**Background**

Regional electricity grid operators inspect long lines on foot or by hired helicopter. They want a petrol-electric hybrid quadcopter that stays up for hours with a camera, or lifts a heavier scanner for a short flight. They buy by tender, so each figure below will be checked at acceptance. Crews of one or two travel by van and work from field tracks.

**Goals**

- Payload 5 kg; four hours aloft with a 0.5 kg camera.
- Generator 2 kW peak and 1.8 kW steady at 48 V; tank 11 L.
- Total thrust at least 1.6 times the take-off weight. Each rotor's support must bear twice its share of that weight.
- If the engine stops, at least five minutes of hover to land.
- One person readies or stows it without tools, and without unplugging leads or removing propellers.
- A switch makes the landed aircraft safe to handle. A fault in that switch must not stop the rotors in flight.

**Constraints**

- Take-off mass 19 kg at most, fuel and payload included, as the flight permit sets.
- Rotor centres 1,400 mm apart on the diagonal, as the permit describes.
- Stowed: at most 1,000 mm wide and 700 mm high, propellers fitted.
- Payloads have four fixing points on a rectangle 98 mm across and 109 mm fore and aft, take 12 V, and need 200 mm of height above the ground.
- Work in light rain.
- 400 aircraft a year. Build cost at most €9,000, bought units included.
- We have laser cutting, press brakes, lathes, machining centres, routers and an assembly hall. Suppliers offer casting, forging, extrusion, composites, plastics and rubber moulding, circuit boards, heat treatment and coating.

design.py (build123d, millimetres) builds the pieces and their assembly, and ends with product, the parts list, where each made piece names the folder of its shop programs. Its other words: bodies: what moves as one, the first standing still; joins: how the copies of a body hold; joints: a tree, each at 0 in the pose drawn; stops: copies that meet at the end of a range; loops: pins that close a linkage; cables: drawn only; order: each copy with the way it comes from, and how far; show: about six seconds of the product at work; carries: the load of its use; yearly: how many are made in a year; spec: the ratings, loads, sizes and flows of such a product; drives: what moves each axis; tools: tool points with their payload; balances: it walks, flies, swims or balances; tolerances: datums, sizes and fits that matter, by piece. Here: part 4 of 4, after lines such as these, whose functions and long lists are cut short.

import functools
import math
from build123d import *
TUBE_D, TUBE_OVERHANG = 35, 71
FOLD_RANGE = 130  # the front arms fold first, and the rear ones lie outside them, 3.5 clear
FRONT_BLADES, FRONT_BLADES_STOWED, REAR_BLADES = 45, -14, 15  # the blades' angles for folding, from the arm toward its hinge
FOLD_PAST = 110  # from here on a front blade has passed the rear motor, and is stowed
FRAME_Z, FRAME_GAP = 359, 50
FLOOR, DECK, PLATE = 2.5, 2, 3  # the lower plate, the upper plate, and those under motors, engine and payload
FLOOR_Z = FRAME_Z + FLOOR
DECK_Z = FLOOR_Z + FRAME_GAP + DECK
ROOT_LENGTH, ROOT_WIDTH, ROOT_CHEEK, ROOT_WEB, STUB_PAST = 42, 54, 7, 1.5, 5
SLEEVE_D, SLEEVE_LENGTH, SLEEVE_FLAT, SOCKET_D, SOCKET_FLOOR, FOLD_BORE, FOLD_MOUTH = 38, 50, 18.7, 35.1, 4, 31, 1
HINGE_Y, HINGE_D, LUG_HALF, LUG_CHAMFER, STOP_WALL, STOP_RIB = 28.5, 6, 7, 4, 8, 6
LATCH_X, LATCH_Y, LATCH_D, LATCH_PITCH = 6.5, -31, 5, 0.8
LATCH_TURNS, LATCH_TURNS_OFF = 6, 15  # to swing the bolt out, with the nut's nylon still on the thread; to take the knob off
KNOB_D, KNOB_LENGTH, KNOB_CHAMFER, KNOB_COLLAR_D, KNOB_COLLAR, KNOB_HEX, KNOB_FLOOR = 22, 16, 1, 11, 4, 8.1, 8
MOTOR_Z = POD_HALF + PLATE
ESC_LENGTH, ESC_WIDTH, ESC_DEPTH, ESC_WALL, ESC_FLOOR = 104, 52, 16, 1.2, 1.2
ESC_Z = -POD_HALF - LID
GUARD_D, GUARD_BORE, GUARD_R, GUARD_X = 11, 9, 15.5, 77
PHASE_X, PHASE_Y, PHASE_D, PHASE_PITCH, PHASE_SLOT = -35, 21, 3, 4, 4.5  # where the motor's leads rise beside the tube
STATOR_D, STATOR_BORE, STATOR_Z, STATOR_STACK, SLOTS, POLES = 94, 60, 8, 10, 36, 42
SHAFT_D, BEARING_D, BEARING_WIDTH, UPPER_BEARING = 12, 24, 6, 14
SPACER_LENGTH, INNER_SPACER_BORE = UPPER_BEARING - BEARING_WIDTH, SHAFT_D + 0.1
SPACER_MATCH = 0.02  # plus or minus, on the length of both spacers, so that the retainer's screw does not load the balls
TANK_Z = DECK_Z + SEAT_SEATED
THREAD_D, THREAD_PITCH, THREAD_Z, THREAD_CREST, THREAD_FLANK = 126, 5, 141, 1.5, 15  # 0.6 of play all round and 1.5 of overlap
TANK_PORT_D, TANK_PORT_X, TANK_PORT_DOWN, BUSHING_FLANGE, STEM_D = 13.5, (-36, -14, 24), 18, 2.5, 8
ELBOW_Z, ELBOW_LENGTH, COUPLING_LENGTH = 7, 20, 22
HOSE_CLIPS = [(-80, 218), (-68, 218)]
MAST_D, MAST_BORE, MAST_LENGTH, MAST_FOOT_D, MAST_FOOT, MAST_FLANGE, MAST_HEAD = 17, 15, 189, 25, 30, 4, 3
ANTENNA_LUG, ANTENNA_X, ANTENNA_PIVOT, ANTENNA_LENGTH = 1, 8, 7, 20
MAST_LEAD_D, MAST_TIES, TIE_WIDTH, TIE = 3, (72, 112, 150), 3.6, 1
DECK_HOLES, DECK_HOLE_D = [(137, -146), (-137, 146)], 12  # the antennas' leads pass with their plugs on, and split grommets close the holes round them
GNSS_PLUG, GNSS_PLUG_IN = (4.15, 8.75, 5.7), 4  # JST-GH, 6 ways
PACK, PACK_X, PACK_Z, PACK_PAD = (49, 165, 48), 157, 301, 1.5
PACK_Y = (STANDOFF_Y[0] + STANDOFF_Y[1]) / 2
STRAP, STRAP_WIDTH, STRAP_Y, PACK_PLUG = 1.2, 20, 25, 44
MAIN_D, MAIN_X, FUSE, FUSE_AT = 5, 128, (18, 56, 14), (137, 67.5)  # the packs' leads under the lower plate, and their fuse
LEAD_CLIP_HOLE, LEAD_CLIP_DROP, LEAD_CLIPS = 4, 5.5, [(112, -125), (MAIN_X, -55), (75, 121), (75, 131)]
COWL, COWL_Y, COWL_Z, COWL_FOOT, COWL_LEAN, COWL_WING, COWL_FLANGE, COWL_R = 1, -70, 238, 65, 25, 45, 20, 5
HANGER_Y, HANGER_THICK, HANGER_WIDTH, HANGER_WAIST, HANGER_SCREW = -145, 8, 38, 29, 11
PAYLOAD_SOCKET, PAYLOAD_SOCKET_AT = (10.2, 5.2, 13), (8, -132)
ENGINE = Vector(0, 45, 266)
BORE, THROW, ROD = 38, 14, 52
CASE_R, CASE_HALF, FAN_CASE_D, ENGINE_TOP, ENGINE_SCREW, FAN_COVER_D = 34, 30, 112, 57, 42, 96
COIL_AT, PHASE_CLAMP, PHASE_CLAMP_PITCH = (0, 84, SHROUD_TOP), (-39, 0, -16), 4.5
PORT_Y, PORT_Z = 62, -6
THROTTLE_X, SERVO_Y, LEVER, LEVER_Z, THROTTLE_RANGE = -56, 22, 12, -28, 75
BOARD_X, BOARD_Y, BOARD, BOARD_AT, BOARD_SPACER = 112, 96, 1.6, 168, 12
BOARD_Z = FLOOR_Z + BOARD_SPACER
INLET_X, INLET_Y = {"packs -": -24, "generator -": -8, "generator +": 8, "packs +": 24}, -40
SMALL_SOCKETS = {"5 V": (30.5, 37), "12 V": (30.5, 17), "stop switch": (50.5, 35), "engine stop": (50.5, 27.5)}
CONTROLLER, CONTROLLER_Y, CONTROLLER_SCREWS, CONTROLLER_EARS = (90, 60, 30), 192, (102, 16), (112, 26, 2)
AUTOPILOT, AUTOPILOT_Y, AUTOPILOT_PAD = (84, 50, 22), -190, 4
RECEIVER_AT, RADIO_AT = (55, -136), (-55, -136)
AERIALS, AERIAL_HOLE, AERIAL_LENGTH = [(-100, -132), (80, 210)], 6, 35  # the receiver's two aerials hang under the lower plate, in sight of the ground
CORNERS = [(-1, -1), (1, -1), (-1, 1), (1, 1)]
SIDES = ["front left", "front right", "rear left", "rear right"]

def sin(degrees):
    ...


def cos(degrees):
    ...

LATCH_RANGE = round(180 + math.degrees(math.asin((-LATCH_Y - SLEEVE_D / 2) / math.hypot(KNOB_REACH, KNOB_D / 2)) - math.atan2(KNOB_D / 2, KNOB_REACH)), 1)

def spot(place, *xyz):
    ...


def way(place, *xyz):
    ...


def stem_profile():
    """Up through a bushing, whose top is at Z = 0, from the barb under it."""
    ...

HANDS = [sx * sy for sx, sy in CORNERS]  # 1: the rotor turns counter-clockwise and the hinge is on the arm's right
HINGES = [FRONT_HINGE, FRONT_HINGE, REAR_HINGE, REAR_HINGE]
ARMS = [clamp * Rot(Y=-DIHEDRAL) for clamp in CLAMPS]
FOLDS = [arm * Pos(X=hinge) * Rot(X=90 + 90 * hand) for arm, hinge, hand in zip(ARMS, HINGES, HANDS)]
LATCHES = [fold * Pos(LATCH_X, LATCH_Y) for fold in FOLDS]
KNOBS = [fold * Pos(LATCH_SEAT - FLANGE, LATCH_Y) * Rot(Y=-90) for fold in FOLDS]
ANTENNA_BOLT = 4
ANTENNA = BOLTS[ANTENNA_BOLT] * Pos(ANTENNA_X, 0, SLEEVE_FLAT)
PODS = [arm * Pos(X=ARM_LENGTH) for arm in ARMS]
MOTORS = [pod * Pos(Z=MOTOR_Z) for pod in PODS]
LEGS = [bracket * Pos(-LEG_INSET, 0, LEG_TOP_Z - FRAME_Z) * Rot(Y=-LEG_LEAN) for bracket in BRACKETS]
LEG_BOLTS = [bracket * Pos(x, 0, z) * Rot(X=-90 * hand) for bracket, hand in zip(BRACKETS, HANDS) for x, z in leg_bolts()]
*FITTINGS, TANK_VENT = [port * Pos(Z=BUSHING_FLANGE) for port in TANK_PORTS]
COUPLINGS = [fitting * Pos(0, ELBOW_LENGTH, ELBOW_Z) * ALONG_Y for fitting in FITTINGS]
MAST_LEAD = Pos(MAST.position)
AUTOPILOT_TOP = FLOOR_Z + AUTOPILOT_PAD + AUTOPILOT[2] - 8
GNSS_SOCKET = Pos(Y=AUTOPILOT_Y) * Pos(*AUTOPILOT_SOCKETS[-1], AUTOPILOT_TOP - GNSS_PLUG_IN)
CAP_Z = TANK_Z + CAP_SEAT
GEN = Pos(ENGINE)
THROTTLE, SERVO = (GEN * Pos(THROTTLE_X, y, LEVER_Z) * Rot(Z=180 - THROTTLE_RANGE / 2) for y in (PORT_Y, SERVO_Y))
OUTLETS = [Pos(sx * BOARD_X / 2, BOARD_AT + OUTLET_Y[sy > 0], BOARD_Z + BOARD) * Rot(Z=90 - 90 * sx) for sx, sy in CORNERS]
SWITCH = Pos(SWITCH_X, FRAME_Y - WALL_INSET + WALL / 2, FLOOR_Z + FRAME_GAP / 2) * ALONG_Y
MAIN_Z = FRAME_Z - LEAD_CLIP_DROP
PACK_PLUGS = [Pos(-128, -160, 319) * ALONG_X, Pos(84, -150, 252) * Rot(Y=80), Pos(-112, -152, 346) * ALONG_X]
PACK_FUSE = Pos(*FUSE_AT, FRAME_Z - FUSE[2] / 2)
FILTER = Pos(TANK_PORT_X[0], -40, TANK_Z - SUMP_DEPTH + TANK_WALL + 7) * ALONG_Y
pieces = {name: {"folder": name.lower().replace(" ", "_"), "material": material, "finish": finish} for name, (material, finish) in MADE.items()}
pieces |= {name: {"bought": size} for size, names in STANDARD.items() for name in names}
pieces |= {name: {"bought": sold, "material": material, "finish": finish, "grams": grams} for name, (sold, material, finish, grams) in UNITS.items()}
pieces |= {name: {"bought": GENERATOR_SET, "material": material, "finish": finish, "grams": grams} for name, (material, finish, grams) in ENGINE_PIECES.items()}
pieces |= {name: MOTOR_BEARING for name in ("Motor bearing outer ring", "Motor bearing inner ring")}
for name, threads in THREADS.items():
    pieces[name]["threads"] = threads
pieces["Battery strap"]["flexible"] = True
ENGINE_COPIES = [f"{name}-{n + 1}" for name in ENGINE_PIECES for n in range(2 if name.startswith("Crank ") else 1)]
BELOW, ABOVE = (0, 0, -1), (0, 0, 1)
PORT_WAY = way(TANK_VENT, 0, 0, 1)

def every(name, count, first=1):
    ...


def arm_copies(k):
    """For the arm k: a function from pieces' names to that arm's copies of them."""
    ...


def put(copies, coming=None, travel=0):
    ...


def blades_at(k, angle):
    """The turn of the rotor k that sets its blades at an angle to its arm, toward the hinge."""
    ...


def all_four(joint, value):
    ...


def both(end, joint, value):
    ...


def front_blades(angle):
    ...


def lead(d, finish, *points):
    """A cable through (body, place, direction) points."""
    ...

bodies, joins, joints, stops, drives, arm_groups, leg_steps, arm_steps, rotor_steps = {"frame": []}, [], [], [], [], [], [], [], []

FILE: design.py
for k, side in enumerate(SIDES):
    of, fold, pod, hand = arm_copies(k), FOLDS[k], PODS[k], HANDS[k]
    arm, latch_body, knob_body, rotor = f"{side} arm", f"{side} latch", f"{side} knob", f"{side} rotor"
    up, down, out, back = way(pod, 0, 0, 1), way(pod, 0, 0, -1), way(pod, 1, 0, 0), way(pod, -1, 0, 0)
    (inner_bolt, outer_bolt), (inner_nut, outer_nut) = of("Cross bolt"), of("Cross nut")
    base_copy, knuckle_copy, latch_copy, pivot_pin, knob_copy, tube, stub = of("Fold base", "Fold knuckle", "Latch bolt", "Latch pin", "Latch knob", "Tube", "Stub")
    outer_rings, inner_rings, pod_clamps = of("Motor bearing outer ring"), of("Motor bearing inner ring"), of("Pod clamp")

    bodies[arm] = [pivot_pin, outer_bolt, outer_nut, *[f"Arm strap-{k - 1}"] * (k > 1), *of(
        "Fold knuckle", "Hinge bush", "Tube", "Pod clamp", "Pod dowel", "Motor plate", "Pod bolt", "Pod nut", "ESC lid", "Lead grommet", "ESC housing", "ESC board", "ESC screw",
        "Plate grommet", "Tube plug", "Lead guard", "Motor base", "Motor screw", "Motor stator", "Motor bearing outer ring", "Bearing spacer")]
    bodies[latch_body], bodies[knob_body] = [latch_copy], of("Latch knob", "Latch nut")
    bodies[rotor] = of("Rotor bell", "Magnet ring", "Motor shaft", "Motor bearing inner ring", "Inner spacer", "Bearing retainer", "Retainer screw", "Propeller", "Propeller washer", "Propeller screw")
    # The bond carries each tube in its socket; the cross bolt is a safety pin, and is only drawn snug.
    joins += [[stub, base_copy, "glue"], [tube, knuckle_copy, "glue"], [*of("Latch nut"), knob_copy, "glue"], [pivot_pin, knuckle_copy, "press"],
              *[[copy, knuckle_copy, "press"] for copy in of("Hinge bush")], [*of("Plate grommet", "Motor plate"), "snap"],
              *[[copy, *of("Root clamp"), "press"] for copy in of("Root key", "Root dowel")], [*of("Pod dowel"), pod_clamps[2], "press"],
              [*of("ESC board", "ESC housing"), "glue"], [*of("Lead grommet", "ESC lid"), "snap"], [*of("Tube plug"), tube, "press"], [*of("Lead guard", "Tube plug"), "press"],
              [*of("Motor stator", "Motor base"), "glue"], [*of("Magnet ring", "Rotor bell"), "glue"], [*of("Motor shaft", "Rotor bell"), "press"],
              *[[copy, *of("Motor base"), "press"] for copy in outer_rings],
              *[[copy, *of("Leg"), "glue"] for copy in of("Leg sleeve")], [*of("Foot", "Leg"), "glue"], [*of("Outlet socket"), "Power board-1", "solder"], [*of("Arm plug", "Outlet socket"), "press"]]

    # The latch holds an arm spread, and the hinge's friction holds it folded against its stop
    # Before an arm folds, its knob is unscrewed and its latch swung back, the antenna is laid down, and the two propellers on that side are turned out of each other's way
    front, rear = k % 2, k % 2 + 2
    unscrewed = {knob_body: 360 * LATCH_TURNS}
    after = unscrewed | {latch_body: LATCH_RANGE} | blades_at(front, FRONT_BLADES if k == front else FRONT_BLADES_STOWED) | blades_at(rear, REAR_BLADES)
    after |= {"antenna": 90} if "left" in side else {}
    after |= {f"{SIDES[front]} fold": FOLD_RANGE} if k == rear else {}
    joints += [
        {"name": f"{side} fold", "type": "hinge", "on": "frame", "moves": arm, "at": spot(fold, 0, HINGE_Y, 0), "axis": way(fold, 0, 0, 1), "range": [0, FOLD_RANGE],
         "after": after, "holds_by": [knob_copy, base_copy]},
        {"name": latch_body, "type": "hinge", "on": arm, "moves": latch_body, "at": spot(LATCHES[k], 0, 0, 0), "axis": way(fold, 0, 0, 1), "range": [0, LATCH_RANGE],
         "after": unscrewed, "holds_by": [knob_copy, base_copy]},
        {"name": knob_body, "type": "screw", "on": latch_body, "moves": knob_body, "at": spot(KNOBS[k], 0, 0, KNOB_FLOOR + 2), "axis": back, "pitch": LATCH_PITCH,
         "range": [0, 360 * LATCH_TURNS_OFF], "comes_out": True, "holds_by": [knob_copy, base_copy]},
        {"name": rotor, "type": "hinge", "on": arm, "moves": rotor, "at": spot(MOTORS[k], 0, 0, STATOR_Z), "axis": way(pod, 0, 0, hand)}]
    stops += [{"joint": f"{side} fold", "at": at, "between": [knuckle_copy, base_copy]} for at in (0, FOLD_RANGE)]
    stops += [{"joint": latch_body, "at": 0, "between": [latch_copy, base_copy]}, {"joint": latch_body, "at": LATCH_RANGE, "between": [knob_copy, knuckle_copy]}]
    # 110 rpm/V gives 0.087 N m an ampere: 23 A steadily and 46 A at most, which would turn the propeller at 3,600 rpm.
    # The propeller takes 1.58 N m to hover at 19 kg (2,350 rpm, 47 N, figure of merit 0.775), and 3 N m at full thrust (3,230 rpm, 88 N)
    drives.append({"joint": rotor, "by": of("Motor stator", "Magnet ring"), "rated": 2, "peak": 4, "speed": 21600})

    aside, head_side, screw_side = way(fold, 0, -1, 0), way(fold, 0, 0, 1), way(fold, 0, 0, -1)
    arm_groups += [
        {"group": f"{side} root clamp", "steps": [put(of("Root clamp")), put(of("Root key", "Root dowel"), BELOW, 15)]},
        {"group": knob_body, "steps": [put(of("Latch nut")), put(knob_copy, out, 12)]},
        {"group": f"{side} bell", "steps": [put(of("Rotor bell")), put(of("Motor shaft"), up, 40), put(of("Magnet ring"), down, 25)]},
        {"group": f"{side} motor", "steps": [
            put(of("Motor base")), put([outer_rings[1], inner_rings[1]], down, 25), put(of("Bearing spacer", "Inner spacer"), down, 20), put([outer_rings[0], inner_rings[0]], down, 12),
            put(of("Motor stator"), up, 25), put(f"@{side} bell", up, 35), put(of("Bearing retainer"), down, 10),
            put(of("Retainer screw"), down, 15), put(of("Motor plate"), down, 15), put(of("Motor screw"), down, 15), put(of("Plate grommet"), down, 8)]},
        {"group": f"{side} ESC", "steps": [put(of("ESC housing")), put(of("ESC board"), up, 30), put(of("ESC lid"), up, 10), put(of("Lead grommet"), up, 8), put(of("ESC screw"), up, 15)]},
        {"group": f"{side} boom", "steps": [
            put(knuckle_copy), put(of("Hinge bush")[0], head_side, 20), put(of("Hinge bush")[1], screw_side, 20), put(tube, out, 55), put(outer_bolt, up, 50), put(outer_nut, down, 10),
            put(latch_copy, aside, 20), put(pivot_pin, head_side, 35), put(pod_clamps[:2], up, 25), put(pod_clamps[2:], down, 25),
            put(of("Pod dowel"), down, 15), put(f"@{side} motor", up, 20), put(f"@{side} ESC", down, 20), put(of("Pod bolt"), up, 60), put(of("Pod nut"), down, 12),
            put(of("Tube plug"), out, 15), put(of("Lead guard"), out, 50)]},
        {"group": arm, "steps": [
            put(base_copy), put(stub, back, 55), *[put(["Antenna base-1", "Telemetry antenna-1"], up, 10)] * (2 * k == ANTENNA_BOLT),
            put(inner_bolt, up, 50), put(inner_nut, down, 10), put(f"@{side} boom", out, 30), put(of("Hinge pin"), head_side, 50),
            *[put(copy, screw_side, 15) for copy in of("Hinge disc pack", "Hinge washer", "Hinge screw")], put(f"@{knob_body}", back, 22)]},
        {"group": f"{side} strut", "steps": [put(of("Leg")), put(of("Leg sleeve"), way(LEG_BOLTS[2 * k], 0, 0, 1), 25)]},
        {"group": f"{side} leg", "steps": [
            put(of("Leg bracket")), put(f"@{side} strut", way(LEGS[k], 0, 0, -1), 45), put(of("Leg bolt"), way(LEG_BOLTS[2 * k], 0, 0, 1), 40),
            put(of("Leg nut"), way(LEG_BOLTS[2 * k], 0, 0, -1), 12), put(of("Foot"), way(LEGS[k], 0, 0, -1), 15)]}]
    leg_steps += [put(f"@{side} root clamp", ABOVE, 30), put(f"@{side} leg", BELOW, 20), put(of("Root screw"), ABOVE, 30)]
    arm_steps += [put(f"@{side} arm", ABOVE, 70), put(of("Root cap"), ABOVE, 30), put(of("Root cap screw"), ABOVE, 45)]
    rotor_steps += [put(of("Propeller"), up, 30), put(of("Propeller washer"), up, 10), put(of("Propeller screw"), up, 25)]

bodies |= {"crank": ["Crankshaft-1", "Fan flywheel-1", "Generator rotor-1", *every("Crank bearing inner ring", 2)], "rod": ["Connecting rod-1"], "piston": ["Piston-1"],
           "servo horn": ["Servo horn-1"], "throttle link": ["Throttle link-1"], "butterfly": ["Throttle-1"], "cap": ["Filler cap-1", "Cap gasket-1"],
           "antenna": ["Telemetry antenna-1"]}
joints += [
    {"name": "crank", "type": "hinge", "on": "frame", "moves": "crank", "at": tuple(ENGINE), "axis": ABOVE},
    {"name": "big end", "type": "hinge", "on": "crank", "moves": "rod", "at": spot(GEN, 0, THROW, 0), "axis": ABOVE},
    {"name": "piston", "type": "slide", "on": "frame", "moves": "piston", "at": spot(GEN, 0, THROW + ROD, 0), "axis": (0, -1, 0), "range": [0, 2 * THROW]},
    {"name": "throttle", "type": "hinge", "on": "frame", "moves": "servo horn", "at": spot(SERVO, 0, 0, 8), "axis": ABOVE, "range": [0, THROTTLE_RANGE]},
    {"name": "link pin", "type": "hinge", "on": "servo horn", "moves": "throttle link", "at": spot(SERVO, LEVER, 0, 0), "axis": ABOVE},
    {"name": "butterfly", "type": "hinge", "on": "frame", "moves": "butterfly", "at": spot(THROTTLE, 0, 0, 12), "axis": ABOVE},
    {"name": "cap", "type": "screw", "on": "frame", "moves": "cap", "at": (0, 0, TANK_Z + THREAD_Z + THREAD_PITCH), "axis": ABOVE, "pitch": THREAD_PITCH, "range": [0, 900], "comes_out": True,
     "holds_by": ["Cap gasket-1", "Tank-1"]},
    {"name": "antenna", "type": "hinge", "on": "frame", "moves": "antenna", "at": spot(ANTENNA, 0, 0, ANTENNA_PIVOT), "axis": way(ANTENNA, 0, 1, 0), "range": [0, 90],
     "holds_by": ["Antenna base-1", "Telemetry antenna-1"]}]
# The generator drives the crank only to start the engine; then the piston drives it, and the generator brakes it with this torque
drives += [{"joint": "crank", "by": ["Generator stator-1", "Generator rotor-1"], "rated": 2, "peak": 2.4, "speed": 66000},
           {"joint": "throttle", "by": ["Throttle servo-1", "Servo horn-1"], "rated": 0.3, "peak": 0.5, "speed": 600}]
UNDER_FLOOR = [*every("Lead clip", 4), *every("Hose clip", 2), *every("Receiver aerial", 2)]
joins += [["Mast-1", "Mast foot-1", "glue"], ["Mast head-1", "Mast-1", "glue"], ["GNSS antenna-1", "Mast head-1", "glue"], *[[copy, "Mast-1", "tie"] for copy in every("Mast tie", 3)],
          *[join for bushing, stem in zip(every("Tank bushing", 3), (*every("Fuel fitting", 2), "Tank vent-1")) for join in ([bushing, "Tank-1", "snap"], [stem, bushing, "press"])],
          ["Tank seat-1", "Upper plate-1", "glue"], *[[copy, "Upper plate-1", "snap"] for copy in ("Sump liner-1", *every("Deck grommet", 2))],
          ["GNSS plug-1", "Flight controller-1", "snap"], *[[copy, "Cowl-1", "press"] for copy in every("Cowl clinch nut", 3)],
          ["Damping pad-1", "Lower plate-1", "glue"], ["Flight controller-1", "Damping pad-1", "glue"], ["Radio receiver-1", "Lower plate-1", "glue"],
          ["Telemetry radio-1", "Lower plate-1", "glue"], ["Cap gasket-1", "Filler cap-1", "press"], ["Fuel filter-1", "Tank-1", "rests"],
          *[[f"Battery pad-{n + 1}", f"Battery tray-{n // 2 + 1}", "glue"] for n in range(4)], ["Payload socket-1", "Payload plate-1", "glue"],
          *[[wall, "Lower plate-1", "glue"] for wall in ("Front wall-1", "Rear wall-1", *every("Side wall", 2))],
          *[[f"Clamp pad-{n + 1}", f"Tank clamp-{n + 1}", "glue"] for n in range(4)], ["Stop switch-1", "Rear wall-1", "snap"], ["Vent hood-1", "Rear wall-1", "glue"],
          *[[f"Arm strap-{n}", f"Rear arm tube-{n}", "tie"] for n in (1, 2)], ["Pack fuse-1", "Lower plate-1", "glue"],
          *[[copy, "Lower plate-1", "press"] for copy in every("Controller nut", 4)], *[[copy, "Lower plate-1", "snap"] for copy in UNDER_FLOOR],
          *[[copy, "Payload plate-1", "snap"] for copy in every("Payload damper", 4)],
          *[[f"Battery strap-{n + 1}", f"{held}-{n // 2 + 1}", "tie"] for n in range(4) for held in ("Battery", "Battery tray")]]

# The legs go on first, each screwed to its root clamp, and the frame then stands on them. The tank goes on when every plug under it is home, and comes in beside the mast.
# Leads and hoses are laid in as their ends are fitted, and the walls' epoxy cures once the root bolts are tight; the steps leave both out
order = [
    *arm_groups,
    {"group": "cradle tube", "steps": [put("Cradle tube-2"), put("Mount block-3", (0, -1, 0), 40), put("Mount block-4", (0, 1, 0), 40)]},
    {"group": "generator", "steps": [
        put("Cradle rail-1"), put("Cradle tube-1", (0, 1, 0), 20), put(every("Mount block", 2), (0, 1, 0), 130), put("@cradle tube", (0, 1, 0), 20), put("Cradle rail-2", (0, 1, 0), 20),
        put(every("Rail set screw", 4), BELOW, 10), put(every("Block set screw", 4), BELOW, 10), put(every("Rubber mount", 4), ABOVE, 30), put("Carrier plate-1", ABOVE, 30),
        put(every("Mount screw", 4), ABOVE, 30), put(ENGINE_COPIES, BELOW, 70), put(every("Engine screw", 4), ABOVE, 30)]},
    {"group": "power board", "steps": [put("Power board-1"), put(every("Outlet socket", 4), ABOVE, 10)]},
    *[{"group": f"tank clamp {n + 1}", "steps": [put(f"Tank clamp-{n + 1}"), put(f"Clamp pad-{n + 1}", BELOW, 5)]} for n in range(4)],
    {"group": "cowl", "steps": [put("Cowl-1"), put(every("Cowl clinch nut", 3), BELOW, 5)]},
    {"group": "payload bracket", "steps": [put("Payload plate-1"), put(every("Payload damper", 4), ABOVE, 10), put("Payload socket-1", ABOVE, 12), put("Payload hanger-1", ABOVE, 10), put(every("Hanger screw", 2, 3), BELOW, 15),
                                           put("@cowl", ABOVE, 10), put(every("Cowl screw", 2, 4), ABOVE, 15), put(every("Cowl nut", 2), BELOW, 10)]},
    {"group": "cap", "steps": [put("Filler cap-1"), put("Cap gasket-1", BELOW, 25)]},
    {"group": "tank", "steps": [
        put("Tank-1"), put(every("Tank bushing", 3), PORT_WAY, 10), put("Tank vent-1", PORT_WAY, 15), *[put([f"Fuel fitting-{n}", f"Fuel coupling-{n}"], PORT_WAY, 25) for n in (1, 2)],
        {"put": ["Fuel filter-1"], "path": [[20, 20, 0], [0, 0, 220]]}, put("@cap", ABOVE, 25) | {"lead": THREAD_PITCH, "at": (0, 0, CAP_Z)}]},
    put("Lower plate-1"), put(every("Controller nut", 4), ABOVE, 5), put(UNDER_FLOOR, BELOW, 10), *leg_steps,
    put(every("Board spacer", 4), ABOVE, 10), put(every("Spacer screw", 4), BELOW, 12),
    put("Generator controller-1", BELOW, 15), put(every("Controller screw", 4), BELOW, 15),
    put(every("Battery tray", 2), BELOW, 15), put(every("Standoff", 8), ABOVE, 15), put(every("Floor screw", 8), BELOW, 15),
    put("@generator", BELOW, 150), put(every("Rail screw", 4), ABOVE, 15),
    put("@payload bracket", BELOW, 130), put(every("Hanger screw", 2), ABOVE, 15), put(every("Cowl screw", 3), ABOVE, 15),
    put("@power board", ABOVE, 15), put(every("Board screw", 4), ABOVE, 10),
    put(every("Arm plug", 4)[::2], (-1, 0, 0), 12), put(every("Arm plug", 4)[1::2], (1, 0, 0), 12),
    put(["Damping pad-1", "Radio receiver-1", "Telemetry radio-1"], ABOVE, 15), put("Flight controller-1", ABOVE, 15),
    *arm_steps,
    put(["Front wall-1", "Rear wall-1", *every("Side wall", 2)], ABOVE, 60), put(["Vent hood-1", "Stop switch-1"], (0, 1, 0), 20), put("Upper plate-1", ABOVE, 80), put("Mast foot-1", ABOVE, 15),
    put(every("Root washer", 14), ABOVE, 5), put(every("Root bolt", 14) + every("Mast bolt", 2), ABOVE, 75),
    put("Mast-1", ABOVE, 35), put("Mast head-1", ABOVE, 20), put("GNSS antenna-1", ABOVE, 10), put("GNSS plug-1", ABOVE, 10), put(every("Deck grommet", 2), ABOVE, 10),
    {"put": every("Mast tie", 3), "in_place": "tied"}, put("Sump liner-1", ABOVE, 12), put("Tank seat-1", ABOVE, 10), {"put": ["@tank"], "path": [[0, 0, 60], [-20, 0, 0], [0, 0, 210]]},
    *[put(f"@tank clamp {n + 1}", ABOVE, 50) for n in range(4)], put(every("Deck screw", 8), ABOVE, 35),
    put(every("Battery pad", 4)[::2], ABOVE, 10), put("Battery pad-2", (-1, 0, 0), 55), put("Battery pad-4", (1, 0, 0), 55),
    put("Battery-1", (-1, 0, 0), 55), put("Battery-2", (1, 0, 0), 55), {"put": every("Battery strap", 4), "in_place": "threaded"},
    put(every("Pack plug", 3), BELOW, 10), put("Pack fuse-1", BELOW, 10),
    {"put": every("Arm strap", 2), "in_place": "tied"},
    *rotor_steps]

# Supply rails
#   48 V bus: 37 A in hover at 19 kg (4 x 388 W at the shafts, motor and controller 88%, 10 W of avionics), 0.6 A more with the payload's rail at 2 A, 107 A at full thrust.
#     The generator controller gives 37.5 A steadily and 42 A at most, so it just carries the hover at take-off; each kg of fuel burnt frees 2.9 A to recharge the packs.
#     The two packs in series give the rest, through a slow 80 A fuse; both reach the power board by 10 AWG silicone wire (90 A steadily)
#   48 V for the arms: from the bus, through six transistors on the power board, which conduct unless the stop circuit turns them off
#   5 V, 2 A: converter on the power board, behind a surge limiter, for flight controller, receiver, radio and satellite antenna
#   12 V, 2 A: converter on the power board, behind a surge limiter, for the payload
# Rotor motors: each on its own speed controller (80 A), by three phase leads; this takes two 12 AWG leads (27 A at full thrust) from an XT60 outlet,
#   and a signal lead from the flight controller. They have no brakes or encoders
# Generator: three phase leads to the generator controller, which also feeds and fires the ignition coil, feeds the throttle servo, reads the Hall sensor
#   and reports to the flight controller
# Receiver: two coaxial leads to its aerials under the frame
# Stopping: in flight the stop switch is open, and no lift hangs on its contact or lead. Shut for half a second, it cuts all four arms from packs and generator, and grounds
#   the generator controller's stop line, which stops the ignition. The flight controller bars it while airborne, by a core in its 5 V lead.
#   It makes the landed aircraft safe to handle, and is tried before each flight; turning rotors and the engine are stopped from afar, by the radio's disarm switch.
#   The pack plugs isolate the bus
RED, BLACK, HOSE = "#a8231b rubber", "black rubber", "#d9b92b rubber"
POWER_D, SIGNAL_D, HOSE_D = 3.6, 1.8, 5
COIL_R, COIL_PITCH, COIL_TURNS = 10, 55, 3
BRAID_D, BRAID_ASIDE = 9, 8
EAST, WEST, NORTH, SOUTH = (1, 0, 0), (-1, 0, 0), (0, 1, 0), (0, -1, 0)
BOARD_TOP = BOARD_Z + BOARD
MAST_CURL = [((19.5, -2, 183), (0.5, 0, -1)), ((28, -2, 176), EAST), ((35, 0, 183), ABOVE), ((28, 2, 190), WEST), ((19.5, 2.5, 183), (-0.5, 0, -1)), ((13, 1, 167), (-0.3, 0, -1))]  # slack under the antenna
PACK_END, PACK_LEAD_X, CONTROLLER_FRONT = PACK_Y - PACK[1] / 2, PACK_X + PACK[0] / 2, CONTROLLER_Y - CONTROLLER[1] / 2


def fixed(d, finish, *points):
    return lead(d, finish, *[("frame", at, heading) for at, heading in points])


def over_hinge(k, across=0, up=0):
    """The bundle's way through a fold joint: on the hinge's side of both cross bolts."""
    return [("frame" if x < 0 else f"{SIDES[k]} arm", spot(ARMS[k], HINGES[k] + x, across - HANDS[k] * BRAID_ASIDE, up), way(ARMS[k], 1, 0, 0)) for x in (-SLEEVE_LENGTH, -15, 15, SLEEVE_LENGTH)]


def along_arm(k, across, up):
    """A lead's way from the stub's inner mouth to the speed controller: over the hinge, and round the guard.
    A loose coil in the tube holds 80 mm of slack, of which folding draws out 40."""
    arm, pod, body = ARMS[k], PODS[k], f"{SIDES[k]} arm"
    out, back, down = way(arm, 1, 0, 0), way(arm, -1, 0, 0), way(arm, 0, 0, -1)
    start = 90 + 90 * HANDS[k]
    coil = [(body, spot(arm, HINGES[k] + 70 + COIL_PITCH * n / 4 + 1.5 * HANDS[k] * up, r * cos(a), r * sin(a)), way(arm, COIL_PITCH / 2 / math.pi, -r * sin(a), r * cos(a)))
            for n in range(4 * COIL_TURNS + 1) for a, r in [(start + 90 * n, COIL_R - HANDS[k] * across)]]
    coil.append((body, spot(arm, HINGES[k] + 95 + COIL_PITCH * COIL_TURNS, 6 * cos(start + 60) + across, 6 * sin(start + 60) + up), out))
    return [("frame", spot(arm, -ROOT_LENGTH / 2 - STUB_PAST, across - HANDS[k] * BRAID_ASIDE / 2, up), out), *over_hinge(k, across, up),
            *coil, (body, spot(pod, 0, across, up), out), (body, spot(pod, GUARD_X, across, up), out), (body, spot(pod, GUARD_X + GUARD_R + up, across, -GUARD_R), down),
            (body, spot(pod, GUARD_X, across, -2 * GUARD_R - up), back), (body, spot(pod, ESC_LENGTH / 2 - 4, across, -2 * GUARD_R - up), back),
            (body, spot(pod, ESC_LENGTH / 2 - 20, across, ESC_Z - ESC_DEPTH + ESC_FLOOR + 4.5), way(arm, -1, 0, -0.4))]


cables = []
for k, (sx, sy) in enumerate(CORNERS):
    for pole, finish in ((1, RED), (-1, BLACK)):
        to_stub = [("frame", spot(OUTLETS[k], 16, 3.6 * pole, 4.1), (sx, 0, 0))]
        if sy < 0:  # forward beside the sump
            x = sx * 114 + 2.5 * pole
            to_stub += [("frame", (x, 105, 380), SOUTH), ("frame", (x, -100, 384), SOUTH), ("frame", (x - sx * 15, -148, 385), SOUTH)]
        cables.append(lead(POWER_D, finish, *to_stub, *along_arm(k, 1.9 * pole, -0.8)))
    to_stub = [("frame", (sx * AUTOPILOT[0] / 2, AUTOPILOT_Y + 10 * sy + 5, AUTOPILOT_TOP - 4), (sx, 0, 0)), ("frame", (sx * 85, -160, 396), (sx, 0.3 * sy, 0))]
    if sy > 0:
        to_stub += [("frame", (sx * 122, -100, 398), NORTH), ("frame", (sx * 122, 100, 398), NORTH), ("frame", (sx * 104, 150, 394), NORTH)]
    cables.append(lead(SIGNAL_D, BLACK, *to_stub, *along_arm(k, 0, 2.2)))
    cables.append(lead(BRAID_D, "#1a1a1a plastic", *over_hinge(k)))  # a stiff braided sleeve keeps the leads off the joint's edges, and pushes them back into the tube
    for x in (PHASE_X - PHASE_PITCH, PHASE_X, PHASE_X + PHASE_PITCH):
        cables.append(lead(PHASE_D, BLACK, *[(f"{SIDES[k]} arm", spot(PODS[k], x, PHASE_Y, z), way(PODS[k], 0, 0, 1)) for z in (ESC_Z - ESC_DEPTH + ESC_FLOOR + 3.6, 0, MOTOR_Z + STATOR_Z - 3)]))


def to_inlet(name):
    return (INLET_X[name], BOARD_AT + INLET_Y, BOARD_Z), ABOVE


def on_board(name):
    x, y = SMALL_SOCKETS[name]
    return (x, BOARD_AT + y, BOARD_TOP + 7), ABOVE


def through_deck(k):
    return [((*DECK_HOLES[k], DECK_Z + z), BELOW) for z in (2, -DECK - 2)]


def on_engine(*points):
    return [(spot(GEN, *at), heading) for at, heading in points]


plug_ends = [[(spot(plug, 0, 0, z), way(plug, 0, 0, -1)) for z in (PACK_PLUG, 0)] for plug in PACK_PLUGS]
cables += [
    # The packs, in series through the first plug; the second is the main switch and leads to the fuse, the third frees the left pack
    fixed(MAIN_D, RED, ((PACK_LEAD_X - 8, PACK_END, 315), SOUTH), ((158, -166, 290), (-0.4, 0.1, -1)), plug_ends[1][0]),
    fixed(MAIN_D, RED, plug_ends[1][1], ((69, -150, 272), ABOVE), ((79, -148, 318), (0.3, 0.1, 1)), ((112, -125, 345), (0.8, 0.6, 0.1)), ((*LEAD_CLIPS[1], MAIN_Z), NORTH), ((MAIN_X, 0, MAIN_Z), NORTH),
          (spot(PACK_FUSE, 0, -FUSE[1] / 2, 0), NORTH)),
    fixed(MAIN_D, RED, (spot(PACK_FUSE, 0, FUSE[1] / 2, 0), NORTH), ((104, 130, 351), WEST), ((*LEAD_CLIPS[3], MAIN_Z), WEST), ((42, 129, 351), WEST), to_inlet("packs +")),
    fixed(MAIN_D, BLACK, ((PACK_LEAD_X - 8, PACK_END, 340), SOUTH), ((150, -167, 342), WEST), ((80, -160, 346), WEST), ((0, -160, 342), WEST), plug_ends[0][0]),
    fixed(MAIN_D, RED, plug_ends[0][1], ((-155, -166, 319), WEST), ((6 - PACK_LEAD_X, PACK_END, 319), NORTH)),
    fixed(MAIN_D, BLACK, ((10 - PACK_LEAD_X, PACK_END, 340), SOUTH), ((-150, -167, 342), EAST), (plug_ends[2][1][0], EAST)),
    fixed(MAIN_D, BLACK, (plug_ends[2][0][0], EAST), ((0, -156, 348), EAST), ((84, -153, 353), EAST), ((*LEAD_CLIPS[0], MAIN_Z), NORTH), ((122, -55, 345), NORTH),
          ((123, 104, 351), NORTH), ((104, 124, MAIN_Z), WEST), ((*LEAD_CLIPS[2], MAIN_Z), WEST), ((0, 123, 347), WEST), to_inlet("packs -")),
    # Generator
    *[fixed(MAIN_D, finish, ((INLET_X[name], CONTROLLER_FRONT, 346), SOUTH), to_inlet(name)) for name, finish in (("generator +", RED), ("generator -", BLACK))],
    *[fixed(POWER_D, BLACK, *on_engine(((-22, y, -36.2), WEST), ((-30, y, -34.5), (-1, 0, 0.4)), ((PHASE_CLAMP[0], y, PHASE_CLAMP[2] - 6), ABOVE), ((PHASE_CLAMP[0], y, PHASE_CLAMP[2] + 6), ABOVE),
                                       ((-42, 30, 21 - y), NORTH), ((-42, 90, 21 - y), NORTH)), ((-30, 180 + y, FRAME_Z - CONTROLLER[2]), ABOVE)) for y in (-PHASE_CLAMP_PITCH, 0, PHASE_CLAMP_PITCH)],
    fixed(4, BLACK, *on_engine(((0, COIL_AT[1] + 13, COIL_AT[2] + 6), (0, 1, -0.3)), ((0, 114, 46), (0, 0.7, -1)), ((0, 130, 18), BELOW), ((0, 130, 7.5), BELOW))),
    fixed(3, BLACK, *on_engine(((15, COIL_AT[1], COIL_AT[2] + 7), EAST), ((36, 96, 64), NORTH)), ((30, CONTROLLER_FRONT, 340), NORTH)),
    fixed(SIGNAL_D, BLACK, (spot(GEN, THROTTLE_X - 6, SERVO_Y, -10), WEST), ((-118, 76, 285), (0, 0.8, 0.6)), ((-112, 140, 318), (0.3, 1, 0)), ((-CONTROLLER[0] / 2, 180, 340), EAST)),
    fixed(SIGNAL_D, BLACK, (spot(GEN, 0, -FAN_CASE_D / 2, 38), SOUTH), ((30, -28, 290), (1, 0, -0.4)), ((68, -2, 286), (1, 1, 0)), ((84, 18, 294), (1, 1, 0.6)), ((110, 50, 312), NORTH), ((104, 140, 325), NORTH), ((CONTROLLER[0] / 2, 180, 340), WEST)),
    # Stop circuit
    fixed(3, BLACK, (spot(SWITCH, 0, 0, -17), SOUTH), ((67, 202, 396), (-0.4, -0.2, 1)), ((58, 203, 404), WEST), (on_board("stop switch")[0], BELOW)),
    fixed(SIGNAL_D, BLACK, on_board("engine stop"), ((59, 195, 406), EAST), ((84, 180, 402), SOUTH), ((98, 130, 394), SOUTH), ((100, 114, 362), BELOW), ((94, 150, 336), NORTH), ((CONTROLLER[0] / 2, 190, 340), WEST)),
    fixed(SIGNAL_D, BLACK, ((-CONTROLLER[0] / 2, 190, 340), WEST), ((-118, 150, 335), SOUTH), ((-120, 100, 362), (0, -0.6, 1)), ((-126, 40, 372), SOUTH), ((-122, -130, 378), SOUTH),
          ((-20, AUTOPILOT_Y + AUTOPILOT[1] / 2, AUTOPILOT_TOP - 4), SOUTH)),
    # Avionics and payload
    fixed(3, BLACK, on_board("5 V"), ((10, 205, 402), WEST), ((-55, 200, 404), (-1, -0.2, 0)), ((-106, 100, 404), SOUTH), ((-106, -110, 404), SOUTH), ((-40, -148, 394), (1, -0.2, -0.2)),
          ((-8, AUTOPILOT_Y + AUTOPILOT[1] / 2, AUTOPILOT_TOP - 4), SOUTH)),
    fixed(3, BLACK, on_board("12 V"), ((36, 166, 403), (1, -1, 0)), ((106, 100, 404), SOUTH), ((106, -50, 400), SOUTH), ((106, -98, 362), BELOW),
          ((50, -128, 335), WEST), ((*PAYLOAD_SOCKET_AT, 300), BELOW), ((*PAYLOAD_SOCKET_AT, COWL_Z + 4), BELOW)),
    *[fixed(SIGNAL_D, BLACK, ((x - math.copysign(half, x), y, FLOOR_Z + 6), (-x, 0, 0)), ((math.copysign(14, x), AUTOPILOT_Y + AUTOPILOT[1] / 2, AUTOPILOT_TOP - 8), SOUTH))
      for (x, y), half in ((RECEIVER_AT, 21), (RADIO_AT, 26))],
    fixed(SIGNAL_D, BLACK, ((RECEIVER_AT[0] - 10, RECEIVER_AT[1] + 12, FLOOR_Z + 6), NORTH), ((20, -120, 384), WEST), ((-88, -130, 384), WEST), ((*AERIALS[0], FLOOR_Z + 2.5), BELOW)),
    fixed(SIGNAL_D, BLACK, ((RECEIVER_AT[0] + 21, RECEIVER_AT[1], FLOOR_Z + 6), EAST), ((103, -110, 374), NORTH), ((103, 90, 388), NORTH), ((88, 190, 390), NORTH), ((84, 206, 378), (-0.3, 0.3, -1)),
          ((*AERIALS[1], FLOOR_Z + 2.5), BELOW)),
    fixed(SIGNAL_D, BLACK, (spot(ANTENNA, -1.8, 3, 2.3), way(ARMS[2], -0.6, 1, 0)), (spot(ANTENNA, -12, 7.5, 1), way(ARMS[2], -1, 0, 0)), (spot(ARMS[2], 50, 0, TUBE_D / 2 + 1.5), way(ARMS[2], -1, 0, 0)),
          ((-150, 190, DECK_Z + 10), (0.3, -1, 0)), *through_deck(1), ((-132, 110, 392), SOUTH), ((-130, -110, 388), SOUTH),
          ((RADIO_AT[0] - 26, RADIO_AT[1], FLOOR_Z + 6), EAST)),
    fixed(MAST_LEAD_D, BLACK, (spot(MAST_LEAD, 17, 0, MAST_FLANGE + MAST_LENGTH + MAST_HEAD), BELOW),
          *[(spot(MAST_LEAD, *at), heading) for at, heading in MAST_CURL],
          *[(spot(MAST_LEAD, (MAST_D + MAST_LEAD_D) / 2, 0, z), BELOW) for z in MAST_TIES[::-1]], ((143, -194, 434), (0.3, 0.8, -1)), *through_deck(0),
          ((120, -140, 396), WEST), ((56, -158, 401), (-1, -0.6, 0)), (spot(GNSS_SOCKET, 0, 0, GNSS_PLUG[2]), BELOW)),
    # Fuel: up from the weighted filter, down behind the frame on the side away from the muffler to the carburettor, and back from the primer
    fixed(HOSE_D, HOSE, (spot(FILTER, 0, 0, 30), NORTH), ((TANK_PORT_X[0], 35, TANK_Z + 10), (0, 0.3, 1)), (spot(FITTINGS[0], 0, 0, stem_profile()[0][1] - 8), PORT_WAY)),
    *[fixed(HOSE_D, HOSE, (spot(coupling, 0, 0, COUPLING_LENGTH), way(coupling, 0, 0, 1)), ((x + 22, 198, TANK_Z + 76), (-0.3, 1, -0.8)), ((x + 6, 236, TANK_Z + 26), (-0.1, 0.3, -1)), ((x, 244, 372), BELOW),
            ((x, y + 7, MAIN_Z), SOUTH), ((x, y - 7, MAIN_Z), SOUTH), ((x, 186 - 0.4 * z, 310), BELOW), (spot(GEN, THROTTLE_X - 11, PORT_Y + 27, PORT_Z + z), SOUTH))
      for coupling, (x, y), z in zip(COUPLINGS, HOSE_CLIPS, (12, -12))]]

product = {
    "name": "Hybrid long-endurance quadcopter",
    "yearly": 400,
    "pieces": pieces, "bodies": bodies, "joins": joins, "joints": joints, "stops": stops, "drives": drives,
    "loops": [{"between": ["rod", "piston"], "at": spot(GEN, 0, THROW + ROD, 0), "axis": ABOVE},
              {"between": ["throttle link", "butterfly"], "at": spot(THROTTLE, LEVER, 0, 0), "axis": ABOVE}],
    "tools": [{"on": "Payload plate-1", "at": (0, HANGER_Y, COWL_Z - PLATE), "payload_kg": 5}],
    "balances": True,
    "tolerances": {name: {"datums": [(r, 0, 0), (fit / 2, 0, SPACER_LENGTH / 2)], "features": [{"at": (r, 0, SPACER_LENGTH), "place": SPACER_MATCH}]}
                   for name, r, fit in (("Bearing spacer", BEARING_D / 2 - 1, BEARING_D - 0.1), ("Inner spacer", SHAFT_D / 2 + 1, INNER_SPACER_BORE))},
    "cables": cables,
    "order": order,
    "show": [{"move": all_four("knob", 360 * LATCH_TURNS) | front_blades(FRONT_BLADES) | blades_at(2, REAR_BLADES) | blades_at(3, REAR_BLADES) | {"antenna": 90}, "seconds": 0.4},
             {"move": all_four("latch", LATCH_RANGE), "seconds": 0.3},
             {"move": both("front", "fold", FOLD_PAST), "seconds": 0.6}, {"move": both("front", "fold", FOLD_RANGE) | front_blades(FRONT_BLADES_STOWED), "seconds": 0.3},
             {"move": both("rear", "fold", FOLD_RANGE), "seconds": 0.7}, {"move": both("rear", "fold", 0), "seconds": 0.7},
             {"move": both("front", "fold", FOLD_PAST) | front_blades(FRONT_BLADES), "seconds": 0.3}, {"move": both("front", "fold", 0), "seconds": 0.6},
             {"move": all_four("latch", 0), "seconds": 0.3}, {"move": all_four("knob", 0) | {"antenna": 0, "throttle": 25, "crank": 720}, "seconds": 0.5},
             {"move": all_four("rotor", 1440) | {"throttle": THROTTLE_RANGE, "crank": 4320}, "seconds": 3, "steady": True}],
    "carries": [{"on": ["Payload plate-1"], "newtons": 50}, {"on": ["Tank-1"], "newtons": 80}],
    "spec": {"grams": 12800, "volts": 48, "watts": 1800, "loads": [{"on": "Motor base-1", "newtons": 95, "way": ABOVE}]},
}
